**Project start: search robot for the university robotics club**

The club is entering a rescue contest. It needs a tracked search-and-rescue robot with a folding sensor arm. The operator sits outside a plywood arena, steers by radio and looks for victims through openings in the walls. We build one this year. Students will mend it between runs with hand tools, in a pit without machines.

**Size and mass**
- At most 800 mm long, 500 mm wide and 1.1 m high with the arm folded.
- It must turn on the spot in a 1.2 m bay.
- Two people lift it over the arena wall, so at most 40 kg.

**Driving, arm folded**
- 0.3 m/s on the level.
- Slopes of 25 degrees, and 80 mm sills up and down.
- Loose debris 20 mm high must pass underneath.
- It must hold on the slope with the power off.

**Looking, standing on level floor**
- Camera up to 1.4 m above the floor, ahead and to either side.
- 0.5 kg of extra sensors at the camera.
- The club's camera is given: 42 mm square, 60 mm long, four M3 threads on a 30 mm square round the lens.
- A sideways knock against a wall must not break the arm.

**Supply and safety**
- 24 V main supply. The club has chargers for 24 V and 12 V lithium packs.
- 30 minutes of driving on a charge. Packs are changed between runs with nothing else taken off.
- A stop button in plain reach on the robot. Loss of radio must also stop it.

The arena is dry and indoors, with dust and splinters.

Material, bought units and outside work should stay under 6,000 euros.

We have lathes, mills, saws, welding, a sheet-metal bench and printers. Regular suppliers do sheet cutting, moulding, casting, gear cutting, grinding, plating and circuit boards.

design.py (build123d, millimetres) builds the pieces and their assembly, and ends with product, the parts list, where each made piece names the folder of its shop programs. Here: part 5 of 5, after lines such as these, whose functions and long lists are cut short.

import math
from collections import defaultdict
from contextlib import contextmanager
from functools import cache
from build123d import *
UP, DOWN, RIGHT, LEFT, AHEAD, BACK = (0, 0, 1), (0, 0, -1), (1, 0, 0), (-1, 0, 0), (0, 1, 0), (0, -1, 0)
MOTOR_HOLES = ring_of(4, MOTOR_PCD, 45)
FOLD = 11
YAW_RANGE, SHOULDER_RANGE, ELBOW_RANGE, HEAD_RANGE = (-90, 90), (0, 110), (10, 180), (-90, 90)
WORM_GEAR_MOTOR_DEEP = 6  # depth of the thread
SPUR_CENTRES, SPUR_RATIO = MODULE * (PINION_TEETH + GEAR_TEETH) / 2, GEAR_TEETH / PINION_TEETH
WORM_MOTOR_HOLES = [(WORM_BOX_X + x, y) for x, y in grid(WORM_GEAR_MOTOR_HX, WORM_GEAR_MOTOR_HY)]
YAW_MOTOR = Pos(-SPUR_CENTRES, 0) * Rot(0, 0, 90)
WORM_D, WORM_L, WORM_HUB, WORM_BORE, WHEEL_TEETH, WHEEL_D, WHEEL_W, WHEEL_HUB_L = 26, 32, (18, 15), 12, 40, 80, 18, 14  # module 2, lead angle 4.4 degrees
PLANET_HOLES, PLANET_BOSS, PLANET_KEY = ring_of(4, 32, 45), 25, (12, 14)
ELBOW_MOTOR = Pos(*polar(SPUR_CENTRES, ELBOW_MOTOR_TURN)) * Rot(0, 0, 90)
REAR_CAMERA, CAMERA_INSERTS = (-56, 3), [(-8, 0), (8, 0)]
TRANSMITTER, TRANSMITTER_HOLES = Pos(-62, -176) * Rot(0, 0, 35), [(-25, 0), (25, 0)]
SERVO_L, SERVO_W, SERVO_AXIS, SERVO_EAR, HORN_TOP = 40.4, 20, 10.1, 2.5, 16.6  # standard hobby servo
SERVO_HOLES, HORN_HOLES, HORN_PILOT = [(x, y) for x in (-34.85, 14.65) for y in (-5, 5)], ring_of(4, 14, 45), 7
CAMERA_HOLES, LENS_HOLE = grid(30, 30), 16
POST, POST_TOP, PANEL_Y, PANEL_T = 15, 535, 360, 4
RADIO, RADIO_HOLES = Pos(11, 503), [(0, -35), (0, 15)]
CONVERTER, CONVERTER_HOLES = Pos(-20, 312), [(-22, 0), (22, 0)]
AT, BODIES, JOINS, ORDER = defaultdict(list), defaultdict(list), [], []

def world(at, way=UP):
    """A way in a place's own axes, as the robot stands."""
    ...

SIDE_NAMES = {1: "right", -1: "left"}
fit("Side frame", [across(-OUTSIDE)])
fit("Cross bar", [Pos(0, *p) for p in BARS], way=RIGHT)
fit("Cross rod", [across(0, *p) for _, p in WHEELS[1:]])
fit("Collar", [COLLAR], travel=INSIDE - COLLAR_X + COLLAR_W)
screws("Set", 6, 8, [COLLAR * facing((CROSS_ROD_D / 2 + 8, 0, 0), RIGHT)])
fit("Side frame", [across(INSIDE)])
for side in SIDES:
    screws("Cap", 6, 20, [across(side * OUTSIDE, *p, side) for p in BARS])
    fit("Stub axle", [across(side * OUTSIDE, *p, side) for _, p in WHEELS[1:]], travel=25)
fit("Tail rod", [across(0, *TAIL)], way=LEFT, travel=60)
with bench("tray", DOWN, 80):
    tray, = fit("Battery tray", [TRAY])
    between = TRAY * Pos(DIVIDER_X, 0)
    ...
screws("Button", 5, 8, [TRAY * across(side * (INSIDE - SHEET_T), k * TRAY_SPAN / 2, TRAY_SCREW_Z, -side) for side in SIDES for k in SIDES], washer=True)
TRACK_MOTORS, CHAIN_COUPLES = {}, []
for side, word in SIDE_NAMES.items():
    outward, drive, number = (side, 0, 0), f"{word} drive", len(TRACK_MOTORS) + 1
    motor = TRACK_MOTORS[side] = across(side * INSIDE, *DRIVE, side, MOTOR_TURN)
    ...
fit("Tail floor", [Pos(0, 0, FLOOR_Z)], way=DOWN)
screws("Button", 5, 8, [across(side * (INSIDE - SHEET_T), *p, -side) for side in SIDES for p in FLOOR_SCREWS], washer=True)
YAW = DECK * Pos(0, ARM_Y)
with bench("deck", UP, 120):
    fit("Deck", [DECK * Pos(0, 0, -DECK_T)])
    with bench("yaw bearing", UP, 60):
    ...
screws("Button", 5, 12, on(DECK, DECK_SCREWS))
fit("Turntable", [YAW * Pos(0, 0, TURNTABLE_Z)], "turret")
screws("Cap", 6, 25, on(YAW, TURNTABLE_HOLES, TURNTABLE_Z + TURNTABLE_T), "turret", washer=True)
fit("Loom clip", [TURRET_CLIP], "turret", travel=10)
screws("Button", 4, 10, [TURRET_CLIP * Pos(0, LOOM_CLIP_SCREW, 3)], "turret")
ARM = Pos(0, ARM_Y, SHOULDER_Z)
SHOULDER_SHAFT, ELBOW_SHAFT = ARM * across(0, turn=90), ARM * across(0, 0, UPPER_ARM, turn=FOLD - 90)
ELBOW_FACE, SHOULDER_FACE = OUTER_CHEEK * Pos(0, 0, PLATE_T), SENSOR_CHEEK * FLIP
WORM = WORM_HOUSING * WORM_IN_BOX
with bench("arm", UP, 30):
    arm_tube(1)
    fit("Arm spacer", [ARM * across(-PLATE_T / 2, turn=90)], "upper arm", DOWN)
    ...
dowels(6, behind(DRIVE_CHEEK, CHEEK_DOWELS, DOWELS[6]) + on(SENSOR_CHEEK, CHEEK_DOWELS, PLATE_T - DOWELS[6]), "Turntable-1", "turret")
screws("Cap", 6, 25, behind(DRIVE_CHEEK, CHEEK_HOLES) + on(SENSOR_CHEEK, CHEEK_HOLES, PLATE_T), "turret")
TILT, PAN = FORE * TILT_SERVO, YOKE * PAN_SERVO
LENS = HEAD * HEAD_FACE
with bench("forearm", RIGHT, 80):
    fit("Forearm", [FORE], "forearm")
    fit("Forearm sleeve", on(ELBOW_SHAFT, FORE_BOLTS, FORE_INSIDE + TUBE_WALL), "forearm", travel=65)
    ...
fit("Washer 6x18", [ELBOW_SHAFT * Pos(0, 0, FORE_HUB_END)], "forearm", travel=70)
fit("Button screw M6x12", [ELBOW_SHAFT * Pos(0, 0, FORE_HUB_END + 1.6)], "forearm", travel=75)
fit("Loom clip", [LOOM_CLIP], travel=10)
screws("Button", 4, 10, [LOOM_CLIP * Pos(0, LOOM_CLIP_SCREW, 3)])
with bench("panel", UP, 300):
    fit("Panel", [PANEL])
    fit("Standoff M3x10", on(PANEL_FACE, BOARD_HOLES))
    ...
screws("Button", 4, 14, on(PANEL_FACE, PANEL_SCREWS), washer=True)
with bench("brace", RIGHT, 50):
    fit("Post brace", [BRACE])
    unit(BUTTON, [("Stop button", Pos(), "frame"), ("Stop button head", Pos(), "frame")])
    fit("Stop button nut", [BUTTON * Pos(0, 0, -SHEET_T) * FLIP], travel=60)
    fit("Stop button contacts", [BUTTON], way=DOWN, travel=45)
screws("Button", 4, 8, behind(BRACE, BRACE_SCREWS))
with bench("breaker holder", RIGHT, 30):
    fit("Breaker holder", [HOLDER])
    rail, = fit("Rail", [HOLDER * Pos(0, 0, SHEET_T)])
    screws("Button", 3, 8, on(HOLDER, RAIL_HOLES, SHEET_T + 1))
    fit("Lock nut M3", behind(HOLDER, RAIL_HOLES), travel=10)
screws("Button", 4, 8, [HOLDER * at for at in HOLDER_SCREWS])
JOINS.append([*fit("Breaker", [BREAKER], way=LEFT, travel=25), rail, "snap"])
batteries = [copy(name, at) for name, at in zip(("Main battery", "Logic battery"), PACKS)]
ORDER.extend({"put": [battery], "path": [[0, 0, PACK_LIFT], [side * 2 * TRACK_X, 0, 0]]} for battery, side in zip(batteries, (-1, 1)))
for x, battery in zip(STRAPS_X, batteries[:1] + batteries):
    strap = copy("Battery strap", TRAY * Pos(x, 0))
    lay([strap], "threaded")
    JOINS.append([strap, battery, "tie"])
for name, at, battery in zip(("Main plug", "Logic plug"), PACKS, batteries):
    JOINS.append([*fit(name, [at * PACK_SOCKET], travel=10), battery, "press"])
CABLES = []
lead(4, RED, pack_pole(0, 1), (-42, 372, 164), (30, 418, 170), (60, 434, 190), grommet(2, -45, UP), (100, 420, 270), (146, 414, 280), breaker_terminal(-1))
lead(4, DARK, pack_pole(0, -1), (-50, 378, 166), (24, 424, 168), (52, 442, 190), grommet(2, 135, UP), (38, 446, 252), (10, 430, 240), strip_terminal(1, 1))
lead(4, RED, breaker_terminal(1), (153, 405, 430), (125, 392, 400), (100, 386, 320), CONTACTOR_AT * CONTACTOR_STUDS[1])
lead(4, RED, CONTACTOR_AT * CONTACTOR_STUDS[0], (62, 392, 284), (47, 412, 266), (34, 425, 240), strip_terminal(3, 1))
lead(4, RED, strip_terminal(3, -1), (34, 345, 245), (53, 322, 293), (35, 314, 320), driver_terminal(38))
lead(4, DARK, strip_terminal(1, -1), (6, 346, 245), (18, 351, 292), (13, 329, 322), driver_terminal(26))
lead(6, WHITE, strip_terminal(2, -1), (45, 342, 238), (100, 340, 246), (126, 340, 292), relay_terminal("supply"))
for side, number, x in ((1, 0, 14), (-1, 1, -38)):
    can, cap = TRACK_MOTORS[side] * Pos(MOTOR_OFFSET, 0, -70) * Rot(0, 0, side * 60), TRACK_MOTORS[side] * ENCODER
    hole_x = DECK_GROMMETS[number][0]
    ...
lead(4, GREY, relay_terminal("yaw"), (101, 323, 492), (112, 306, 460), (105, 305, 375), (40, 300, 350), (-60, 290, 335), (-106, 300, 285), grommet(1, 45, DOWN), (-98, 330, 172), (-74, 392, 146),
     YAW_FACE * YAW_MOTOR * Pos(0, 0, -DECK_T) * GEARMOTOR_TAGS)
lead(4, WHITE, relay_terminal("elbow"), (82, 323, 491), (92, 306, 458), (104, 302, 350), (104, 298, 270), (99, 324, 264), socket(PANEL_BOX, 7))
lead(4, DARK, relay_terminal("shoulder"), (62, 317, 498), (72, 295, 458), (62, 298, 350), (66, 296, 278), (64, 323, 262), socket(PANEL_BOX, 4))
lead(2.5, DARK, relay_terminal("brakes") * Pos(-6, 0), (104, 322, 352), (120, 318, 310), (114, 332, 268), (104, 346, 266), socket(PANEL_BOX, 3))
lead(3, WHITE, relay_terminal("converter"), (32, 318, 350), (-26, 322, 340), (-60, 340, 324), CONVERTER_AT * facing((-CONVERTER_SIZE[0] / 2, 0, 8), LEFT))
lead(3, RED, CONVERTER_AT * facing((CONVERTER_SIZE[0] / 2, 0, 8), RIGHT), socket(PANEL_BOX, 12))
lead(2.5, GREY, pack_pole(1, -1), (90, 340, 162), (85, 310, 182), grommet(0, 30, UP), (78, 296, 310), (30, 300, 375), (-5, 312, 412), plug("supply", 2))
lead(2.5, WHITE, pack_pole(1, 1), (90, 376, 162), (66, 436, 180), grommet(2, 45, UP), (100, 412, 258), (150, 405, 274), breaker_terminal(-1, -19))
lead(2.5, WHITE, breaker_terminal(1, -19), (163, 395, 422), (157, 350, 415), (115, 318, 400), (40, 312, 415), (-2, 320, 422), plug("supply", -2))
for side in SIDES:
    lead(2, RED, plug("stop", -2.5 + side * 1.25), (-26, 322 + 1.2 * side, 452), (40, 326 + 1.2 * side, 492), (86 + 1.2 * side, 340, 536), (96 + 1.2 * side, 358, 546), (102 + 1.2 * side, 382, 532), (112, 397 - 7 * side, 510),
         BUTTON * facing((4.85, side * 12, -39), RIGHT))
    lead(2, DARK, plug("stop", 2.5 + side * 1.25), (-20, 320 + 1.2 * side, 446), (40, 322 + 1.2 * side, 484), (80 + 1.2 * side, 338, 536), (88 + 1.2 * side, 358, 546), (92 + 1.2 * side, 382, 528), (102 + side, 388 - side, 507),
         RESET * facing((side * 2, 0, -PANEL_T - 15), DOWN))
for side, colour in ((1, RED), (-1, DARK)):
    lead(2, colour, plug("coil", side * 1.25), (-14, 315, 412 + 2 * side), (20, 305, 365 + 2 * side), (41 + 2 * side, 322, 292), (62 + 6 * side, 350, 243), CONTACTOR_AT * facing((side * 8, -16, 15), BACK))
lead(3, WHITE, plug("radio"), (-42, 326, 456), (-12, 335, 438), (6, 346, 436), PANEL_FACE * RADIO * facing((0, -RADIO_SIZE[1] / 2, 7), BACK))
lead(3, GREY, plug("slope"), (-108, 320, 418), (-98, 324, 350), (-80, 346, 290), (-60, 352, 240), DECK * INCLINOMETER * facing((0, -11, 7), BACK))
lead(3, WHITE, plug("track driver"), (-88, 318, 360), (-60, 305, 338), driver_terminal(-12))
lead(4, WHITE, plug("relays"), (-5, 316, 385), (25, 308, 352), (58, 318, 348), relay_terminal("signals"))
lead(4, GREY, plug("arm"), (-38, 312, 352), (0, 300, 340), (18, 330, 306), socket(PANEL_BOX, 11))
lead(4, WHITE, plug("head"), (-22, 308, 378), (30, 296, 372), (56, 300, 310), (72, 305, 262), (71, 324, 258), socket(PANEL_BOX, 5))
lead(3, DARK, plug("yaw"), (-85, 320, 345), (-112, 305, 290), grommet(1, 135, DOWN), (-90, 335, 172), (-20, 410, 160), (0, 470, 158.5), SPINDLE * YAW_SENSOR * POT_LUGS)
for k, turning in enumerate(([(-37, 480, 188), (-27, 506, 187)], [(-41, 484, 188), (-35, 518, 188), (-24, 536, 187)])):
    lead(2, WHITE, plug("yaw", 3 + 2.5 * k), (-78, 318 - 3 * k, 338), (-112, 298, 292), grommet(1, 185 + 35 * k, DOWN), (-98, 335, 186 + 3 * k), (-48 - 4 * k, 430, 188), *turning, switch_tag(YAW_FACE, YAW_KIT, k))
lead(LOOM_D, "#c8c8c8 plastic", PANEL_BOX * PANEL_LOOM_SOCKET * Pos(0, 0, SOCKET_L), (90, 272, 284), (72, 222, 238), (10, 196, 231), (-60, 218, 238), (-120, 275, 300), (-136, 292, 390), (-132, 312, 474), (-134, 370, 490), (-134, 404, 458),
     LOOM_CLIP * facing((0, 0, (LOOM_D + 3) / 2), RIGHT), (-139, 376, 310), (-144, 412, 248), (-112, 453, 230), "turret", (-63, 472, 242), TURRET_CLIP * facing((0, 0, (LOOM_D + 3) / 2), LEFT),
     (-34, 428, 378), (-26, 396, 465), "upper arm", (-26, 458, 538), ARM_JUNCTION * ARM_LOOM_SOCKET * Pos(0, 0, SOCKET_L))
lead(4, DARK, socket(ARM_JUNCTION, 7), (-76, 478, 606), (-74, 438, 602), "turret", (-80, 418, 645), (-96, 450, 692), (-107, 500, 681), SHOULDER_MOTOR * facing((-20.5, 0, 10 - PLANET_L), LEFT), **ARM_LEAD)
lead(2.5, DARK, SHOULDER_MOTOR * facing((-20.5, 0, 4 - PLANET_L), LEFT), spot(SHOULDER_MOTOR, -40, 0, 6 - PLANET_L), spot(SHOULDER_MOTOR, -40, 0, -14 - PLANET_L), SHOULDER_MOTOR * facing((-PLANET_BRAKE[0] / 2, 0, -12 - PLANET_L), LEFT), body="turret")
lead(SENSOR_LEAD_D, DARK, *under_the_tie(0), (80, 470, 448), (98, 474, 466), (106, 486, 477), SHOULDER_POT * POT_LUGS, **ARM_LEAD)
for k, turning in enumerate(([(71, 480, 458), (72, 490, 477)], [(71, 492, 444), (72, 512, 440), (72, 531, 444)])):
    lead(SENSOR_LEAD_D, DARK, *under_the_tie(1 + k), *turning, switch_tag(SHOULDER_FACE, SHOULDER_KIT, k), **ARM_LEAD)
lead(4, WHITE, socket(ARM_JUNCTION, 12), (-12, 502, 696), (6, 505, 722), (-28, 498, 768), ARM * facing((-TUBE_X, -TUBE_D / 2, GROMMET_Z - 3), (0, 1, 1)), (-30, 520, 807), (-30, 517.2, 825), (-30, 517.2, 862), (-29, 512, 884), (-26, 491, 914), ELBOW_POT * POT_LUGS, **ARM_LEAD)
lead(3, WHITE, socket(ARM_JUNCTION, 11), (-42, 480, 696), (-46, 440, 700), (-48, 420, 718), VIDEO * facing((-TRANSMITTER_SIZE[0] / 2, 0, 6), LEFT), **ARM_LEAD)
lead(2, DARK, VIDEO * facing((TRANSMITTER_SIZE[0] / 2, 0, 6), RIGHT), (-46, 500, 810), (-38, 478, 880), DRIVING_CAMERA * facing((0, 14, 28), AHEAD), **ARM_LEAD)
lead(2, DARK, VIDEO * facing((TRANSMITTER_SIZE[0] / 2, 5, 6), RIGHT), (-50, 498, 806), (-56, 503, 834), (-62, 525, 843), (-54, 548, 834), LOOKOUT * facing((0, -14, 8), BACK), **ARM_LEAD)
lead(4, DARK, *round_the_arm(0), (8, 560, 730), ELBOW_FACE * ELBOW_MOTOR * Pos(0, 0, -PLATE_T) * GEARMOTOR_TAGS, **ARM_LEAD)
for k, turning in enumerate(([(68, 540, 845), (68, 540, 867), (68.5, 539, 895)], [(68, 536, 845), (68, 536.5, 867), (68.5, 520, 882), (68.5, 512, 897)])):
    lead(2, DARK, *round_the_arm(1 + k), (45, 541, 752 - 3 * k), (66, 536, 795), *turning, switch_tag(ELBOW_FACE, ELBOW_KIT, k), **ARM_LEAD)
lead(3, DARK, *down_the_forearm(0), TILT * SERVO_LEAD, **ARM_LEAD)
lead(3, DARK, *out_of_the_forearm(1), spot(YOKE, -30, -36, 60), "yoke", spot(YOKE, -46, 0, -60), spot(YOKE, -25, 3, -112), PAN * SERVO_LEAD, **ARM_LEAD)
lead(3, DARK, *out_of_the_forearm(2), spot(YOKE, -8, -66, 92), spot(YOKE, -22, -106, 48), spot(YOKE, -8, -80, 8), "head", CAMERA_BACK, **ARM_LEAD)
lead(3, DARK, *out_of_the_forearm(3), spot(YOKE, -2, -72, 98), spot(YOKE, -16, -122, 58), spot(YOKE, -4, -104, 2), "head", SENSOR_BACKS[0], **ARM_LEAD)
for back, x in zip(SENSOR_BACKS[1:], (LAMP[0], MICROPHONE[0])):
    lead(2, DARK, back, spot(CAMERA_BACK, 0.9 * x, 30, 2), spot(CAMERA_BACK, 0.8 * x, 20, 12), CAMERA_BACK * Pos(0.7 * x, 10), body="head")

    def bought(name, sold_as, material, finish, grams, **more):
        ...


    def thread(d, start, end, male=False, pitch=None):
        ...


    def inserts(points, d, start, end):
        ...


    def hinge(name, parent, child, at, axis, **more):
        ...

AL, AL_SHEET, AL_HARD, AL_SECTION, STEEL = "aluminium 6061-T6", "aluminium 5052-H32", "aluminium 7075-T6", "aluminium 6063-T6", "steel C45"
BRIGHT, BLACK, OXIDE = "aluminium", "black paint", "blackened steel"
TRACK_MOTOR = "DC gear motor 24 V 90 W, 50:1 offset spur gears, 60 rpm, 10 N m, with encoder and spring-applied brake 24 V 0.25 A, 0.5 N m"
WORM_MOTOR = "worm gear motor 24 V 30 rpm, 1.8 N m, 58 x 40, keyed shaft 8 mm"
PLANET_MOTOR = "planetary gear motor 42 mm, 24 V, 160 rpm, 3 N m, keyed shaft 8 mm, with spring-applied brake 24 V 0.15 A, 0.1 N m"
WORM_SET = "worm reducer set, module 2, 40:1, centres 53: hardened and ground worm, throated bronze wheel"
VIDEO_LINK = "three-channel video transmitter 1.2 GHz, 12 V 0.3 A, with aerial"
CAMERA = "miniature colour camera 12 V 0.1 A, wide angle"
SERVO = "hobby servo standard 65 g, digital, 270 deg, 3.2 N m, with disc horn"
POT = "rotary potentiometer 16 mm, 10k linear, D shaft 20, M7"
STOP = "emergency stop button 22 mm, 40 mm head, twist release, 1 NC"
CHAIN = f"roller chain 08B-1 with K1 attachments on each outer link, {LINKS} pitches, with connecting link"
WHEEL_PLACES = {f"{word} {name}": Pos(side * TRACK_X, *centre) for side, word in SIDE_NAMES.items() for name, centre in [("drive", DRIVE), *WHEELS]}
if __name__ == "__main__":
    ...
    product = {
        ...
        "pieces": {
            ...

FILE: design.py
            **{
                f"Key {w}x{length}": {"bought": f"parallel key DIN6885 A {w} x {w} x {length}, steel C45", "material": STEEL, "finish": "steel", "grams": grams}
                for w, length, grams in ((3, 10, 0.7), (3, 14, 0.9), (4, 20, 2.4), (4, 25, 3), (5, 14, 2.5), (5, 32, 6.1), (6, 32, 8.7))
            },
            **bought("Standoff M3x10", "hexagon pillar M3 x 10, tapped through, brass", "brass", "brass", 1.8, threads=[thread(3, (0, 0, z), (0, 0, 5)) for z in (0, 10)]),
            **bought("Standoff M5x35", "hexagon pillar M5 x 35, tapped through, brass", "brass", "brass", 11, threads=[thread(5, (0, 0, a), (0, 0, b)) for a, b in ((0, 12), (35, 23))]),
            **bought("Sensor spacer", "aluminium round spacer M3 x 15, plain, outside 6", "aluminium", BRIGHT, 0.8),
            **bought("Panel nut M8", "thin panel nut M8x0.75, hexagon 10, 2 thick, brass", "brass", "nickel", 0.6, threads=[thread(8, (0, 0, 0), (0, 0, 2), pitch=0.75)]),
            **bought("Panel nut M12", "thin panel nut M12x0.75, hexagon 14, 2 thick, brass", "brass", "nickel", 1, threads=[thread(12, (0, 0, 0), (0, 0, 2), pitch=0.75)]),
            **bought("Deck grommet", "push-in rubber grommet for a 25 mm hole, 25 x 19, 4 mm panel", "rubber", "black rubber", 2.6, flexible=True),
            **bought("Tube grommet", "push-in rubber grommet for a 25 mm hole, 25 x 19, 1.5 mm panel", "rubber", "grey rubber", 2.2, flexible=True),
            **bought("Forearm grommet", "push-in rubber grommet for a 20 mm hole, 20 x 15, 1.5 mm panel", "rubber", "black rubber", 1.5, flexible=True),
            **bought("Tube plug", "tube end plug or cap, plug for tube 60 x 40 x 1-2.5", "polyethylene", "black plastic", 14),
            **bought("Cable tie", "cable tie 3.6 x 300, nylon, 180 N", "pa66", "black plastic", 1.4, flexible=True),
            **bought("Cable clip", "cable clip, P shape, 12 mm, nylon", "pa66", "black plastic", 1.2),
            **bought("Lead clip", "cable clip, P shape, 6 mm, nylon", "pa66", "black plastic", 0.7),
            **bought("Loom clip", "cable clip, P shape, 14 mm, nylon", "pa66", "black plastic", 1.5),
            **bought("Battery strap", "hook-and-loop battery strap 20 x 400", "webbing", "black fabric", 8, flexible=True),
            **bought("Chain", CHAIN, "steel", "grey steel", 1290),
            **bought("Track motor", TRACK_MOTOR, "steel", "zinc steel", 2050, threads=inserts(MOTOR_HOLES, 5, 0, -12)),
            **bought("Track brake", TRACK_MOTOR, "steel", "zinc steel", 200),
            **bought("Track encoder", TRACK_MOTOR, "pa6", "dark grey plastic", 90),
            **bought("Track motor shaft", TRACK_MOTOR, "steel", "steel", 38),
            **bought("Worm gearmotor", WORM_MOTOR, "zinc alloy", "zinc alloy", 230, threads=inserts(WORM_MOTOR_HOLES, 4, 0, -WORM_GEAR_MOTOR_DEEP)),
            **bought("Worm gearmotor can", WORM_MOTOR, "nickel steel", "nickel", 160),
            **bought("Worm gearmotor tags", WORM_MOTOR, "brass", "brass", 0.22),
            **bought("Worm gearmotor shaft", WORM_MOTOR, "steel", "steel", 18.7),
            **bought("Shoulder motor", PLANET_MOTOR, "steel", "zinc steel", 690, threads=inserts(PLANET_HOLES, 4, 0, -8)),
            **bought("Shoulder motor shaft", PLANET_MOTOR, "steel", "steel", 14),
            **bought("Shoulder brake", PLANET_MOTOR, "steel", "zinc steel", 120),
            **bought("Worm", WORM_SET, "steel", "steel", 105),
            **bought("Worm wheel", WORM_SET, "bronze", "bronze", 560),
            **bought("Servo", SERVO, "pa6, glass-filled", "black plastic", 64),
            **bought("Servo horn", SERVO, "aluminium", BRIGHT, 4, threads=inserts(HORN_HOLES, 3, HORN_TOP, HORN_TOP - 2.5)),
            **bought("Potentiometer", POT, "zinc steel", "zinc steel", 6.5, threads=[thread(7, (0, 0, 1), (0, 0, 7), True, 0.75)]),
            **bought("Potentiometer shaft", POT, "aluminium", BRIGHT, 1.6),
            **bought("Potentiometer nut", "thin panel nut M7x0.75, hexagon 10, 2 thick, brass", "brass", "nickel", 0.8, threads=[thread(7, (0, 0, 0), (0, 0, 2), pitch=0.75)]),
            **bought("Limit switch", "subminiature microswitch with lever, roller, 20 x 10, 5 A, solder", "pbt", "black plastic", 1.8),
            **bought("Stop button", STOP, "pa6", "black plastic", 14, threads=[thread(22, (0, 0, -13), (0, 0, -0.5), True, 1.5)]),
            **bought("Stop button head", STOP, "pa6", "red plastic", 14),
            **bought("Stop button nut", "fixing ring M22x1.5, nylon", "pa6", "grey plastic", 4, threads=[thread(22, (0, 0, 0), (0, 0, 6), pitch=1.5)]),
            **bought("Stop button contacts", STOP, "pa6", "grey plastic", 17),
            **bought("Reset button", "miniature push button 7 mm, momentary, 1 NO, 1 A", "pa6", "green plastic", 3, threads=[thread(7, (0, 0, -PANEL_T), (0, 0, 3), True, 0.75)]),
            **bought("Reset button nut", "thin panel nut M7x0.75, hexagon 10, 2 thick, brass", "brass", "nickel", 0.8, threads=[thread(7, (0, 0, 0), (0, 0, 2), pitch=0.75)]),
            **bought("Main battery", "lithium-ion battery pack 24 V 10 Ah, 30 A, with protection board, thermistor and XT60 socket", "pvc", "black plastic", 2000),
            **bought("Logic battery", "lithium-ion battery pack 12 V 7 Ah, 10 A, with protection board, thermistor and XT30 socket", "pvc", "black plastic", 700),
            **bought("Main plug", "keyed battery plug XT60, 30 A", "pa66", "yellow plastic", 3.5),
            **bought("Logic plug", "keyed battery plug XT30, 15 A", "pa66", "yellow plastic", 1),
            **bought("Breaker", "miniature circuit breaker 1+N, 25 A, 60 V DC, for 35 mm rail, main switch", "pa6", "white plastic", 120),
            **bought("Rail", "top-hat rail 35 x 7.5, EN 60715, 19 long", "mild steel", "zinc steel", 7),
            **bought("Contactor", "DC contactor 50 A, coil 12 V 0.2 A", "pa6", "black plastic", 110),
            **bought("Terminal strip", "terminal block, 2 poles with 4 screw terminals each, 6 mm2, 41 A", "pa6", "white plastic", 22),
            **bought("Track driver", "two-channel DC motor driver 24 V 2 x 15 A, finned case", "aluminium", BRIGHT, 420),
            **bought("Inclinometer", "inclinometer sensor, one axis, 5 V 5 mA, analogue output, 60 deg each way", "abs", "black plastic", 15),
            **bought("Radio", "serial radio modem 2.4 GHz, 5 V 0.2 A, with aerial", "abs", "white plastic", 55, threads=inserts(RADIO_HOLES, 3, 0, 6)),
            **bought("Servo converter", "DC converter module 24 V to 6 V 5 A, potted", "aluminium", "dark grey paint", 40, threads=inserts(CONVERTER_HOLES, 3, 0, 6)),
            **bought("Video transmitter", VIDEO_LINK, "aluminium", "black paint", 35, threads=inserts(TRANSMITTER_HOLES, 3, 0, 6)),
            **bought("Video aerial", VIDEO_LINK, "tpe", "white plastic", 7),
            **bought("Junction box", "junction connector box, 13 keyed sockets, 24-pole loom socket in its wall, 5 A", "abs", "grey plastic", 70),
            **bought("Panel junction box", "junction connector box, 13 keyed sockets, 24-pole loom socket in its lid, 5 A", "abs", "grey plastic", 70),
            **bought("Rear camera", CAMERA, "aluminium", "black paint", 45, threads=inserts(CAMERA_INSERTS, 3, 0, 8)),
            **bought("Front camera", CAMERA, "aluminium", "black paint", 45, threads=inserts(CAMERA_INSERTS, 3, 0, 8)),
            **bought("Head camera", "colour camera 12 V 0.15 A, with microphone input and lamp output", "aluminium", "white paint", 110, threads=inserts(CAMERA_HOLES, 3, -0, -6)),
            **bought("Thermometer", "infrared thermometer sensor M12, 5 V, I2C", "stainless steel", "stainless steel", 18, threads=[thread(12, (0, 0, -2), (0, 0, 6), True, 0.75)]),
            **bought("Lamp", "white LED panel lamp M8, 12 V 60 mA", "brass", "nickel", 6, threads=[thread(8, (0, 0, -2), (0, 0, 6), True, 0.75)]),
            **bought("Microphone", "electret panel microphone M8", "brass", "nickel", 6, threads=[thread(8, (0, 0, -2), (0, 0, 6), True, 0.75)]),
        },
        "bodies": dict(BODIES),
        "joins": JOINS,
        "joints": [  # the controller holds the ranges, and lifts the folded forearm clear of the deck before it turns, leans or looks about
            *[hinge(name, "frame", name, at, LEFT) for name, at in WHEEL_PLACES.items()],
            hinge("yaw", "frame", "turret", YAW, UP, range=list(YAW_RANGE), after={"elbow": 110}),
            hinge("yaw pinion", "frame", "yaw pinion", YAW * YAW_MOTOR, UP),
            hinge("shoulder", "turret", "upper arm", ARM, RIGHT, range=[a - 90 for a in SHOULDER_RANGE], after={"elbow": 110}),
            hinge("worm", "turret", "worm", WORM, world(WORM)),
            hinge("elbow", "upper arm", "forearm", ELBOW_SHAFT, RIGHT, range=[a - FOLD for a in ELBOW_RANGE]),
            hinge("elbow pinion", "upper arm", "elbow pinion", ELBOW_FACE * ELBOW_MOTOR, RIGHT),
            hinge("tilt", "forearm", "yoke", TILT, RIGHT, range=list(HEAD_RANGE), after={"elbow": 30}),
            hinge("pan", "yoke", "head", PAN, world(PAN), range=list(HEAD_RANGE), after={"elbow": 30}),
        ],
        "couples": [
            *CHAIN_COUPLES,
            {"follows": "yaw pinion", "drive": "yaw", "ratio": -SPUR_RATIO, "between": ["Pinion-1", "Spur gear-1"]},
            {"follows": "elbow pinion", "drive": "elbow", "ratio": -SPUR_RATIO, "between": ["Pinion-2", "Spur gear-2"]},
            {"follows": "worm", "drive": "shoulder", "ratio": WHEEL_TEETH, "between": ["Worm-1", "Worm wheel-1"], "unit": True},
        ],
        "drives": [  # speeds without load, the servos' as the controller limits them; springs close the brakes of tracks and shoulder, and the worms of yaw and elbow lock themselves
            *[{"joint": f"{word} drive", "by": [f"Track motor-{k}", f"Track motor shaft-{k}"], "rated": 10, "peak": 25, "speed": 360, "brake": True} for k, word in enumerate(SIDE_NAMES.values(), 1)],
            {"joint": "yaw", "by": ["Worm gearmotor-1", "Worm gearmotor shaft-1"], "rated": 10, "peak": 20, "speed": 30, "brake": True},
            {"joint": "shoulder", "by": ["Shoulder motor-1", "Shoulder motor shaft-1"], "rated": 40, "peak": 80, "speed": 24, "brake": True},
            {"joint": "elbow", "by": ["Worm gearmotor-2", "Worm gearmotor shaft-2"], "rated": 10, "peak": 20, "speed": 30, "brake": True},
            {"joint": "tilt", "by": ["Servo-1", "Servo horn-1"], "rated": 1.1, "peak": 3.2, "speed": 60},
            {"joint": "pan", "by": ["Servo-2", "Servo horn-2"], "rated": 1.1, "peak": 3.2, "speed": 90},
        ],
        "tools": [{"on": "Head bracket-1", "at": list(LENS.position), "payload_kg": 0.5}],
        # 24 V, 25 A: main pack > breaker > contactor > terminal block > track driver (two motors, 11 A peak each) and relay board. The contactor cuts all seven drives.
        #   On the relay board a pair of relays sets each arm motor's direction, and a transistor with a shunt ramps it and limits its current: shoulder 5 A, yaw and
        #   elbow 1.2 A. The board's processor drops a motor that has drawn more than its rated current for 1 s; the fuses guard against short circuits only.
        #   It also feeds the servo converter (fuse 2 A) and the three brakes (0.65 A, fuse 1 A), which close whenever the contactor or the run signal drops.
        #   The tracks' brakes open only on the run signal and an output of the board's processor together. They stay set while the robot stands, with arm and head at work,
        #   and open only on a command to drive, after the track driver has had its supply for 0.5 s.
        #   Shoulder motor, shoulder brake and elbow motor are fed through panel junction, loom and arm junction.
        # 12 V, 1.3 A: logic pack > the breaker's second pole > controller (fuse 2 A, diode against a reversed pack) > three cameras, lamp, video transmitter, and the stop circuit:
        #   the stop button's NC contact feeds a relay that holds itself once the reset button is pressed, and only through it the contactor's coil and the run signal.
        #   Releasing the stop button starts nothing. The controller reads the latch, drops coil and run signal after 300 ms of radio silence, and restores them only with all commands at zero.
        # 6 V, 5 A: converter > panel junction > loom > arm junction > tilt and pan servo, whose pulses come from the controller's head socket.
        # 5 V, 0.4 A: the controller's regulator > radio, both encoders, three potentiometers, inclinometer, thermometer; six limit switches go to its inputs.
        # A divider on each board takes its pack's voltage to its processor. The radio sends both to the operator, with a warning at 30% of charge.
        "cables": CABLES,
        # It tips over its nose at 35 degrees. Going down, it bears a sudden stop from full speed on 28 degrees, and from 0.27 m/s on 30;
        # wherever the inclinometer reads more than 20 degrees, the controller limits the speed to 0.12 m/s.
        "rolls": {"along": list(AHEAD), "wheels": []},  # it runs on its two tracks, and steers by the difference of their speeds
        "order": ORDER,
        "show": [
            {"move": {"roll": 356, "left drive": 360, "right drive": 360}, "seconds": 1.2, "steady": True},
            {"move": {"elbow": 100, "tilt": -20}, "seconds": 1.4},
            {"move": {"shoulder": -60, "elbow": 150, "tilt": -10, "yaw": 20}, "seconds": 1.4},
            {"move": {"yaw": -45, "pan": 60, "tilt": -50}, "seconds": 1.1},
            {"move": {"yaw": 45, "pan": -60, "tilt": 30}, "seconds": 1.4},
        ],
        "spec": {"grams": 30000, "volts": 24},
    }
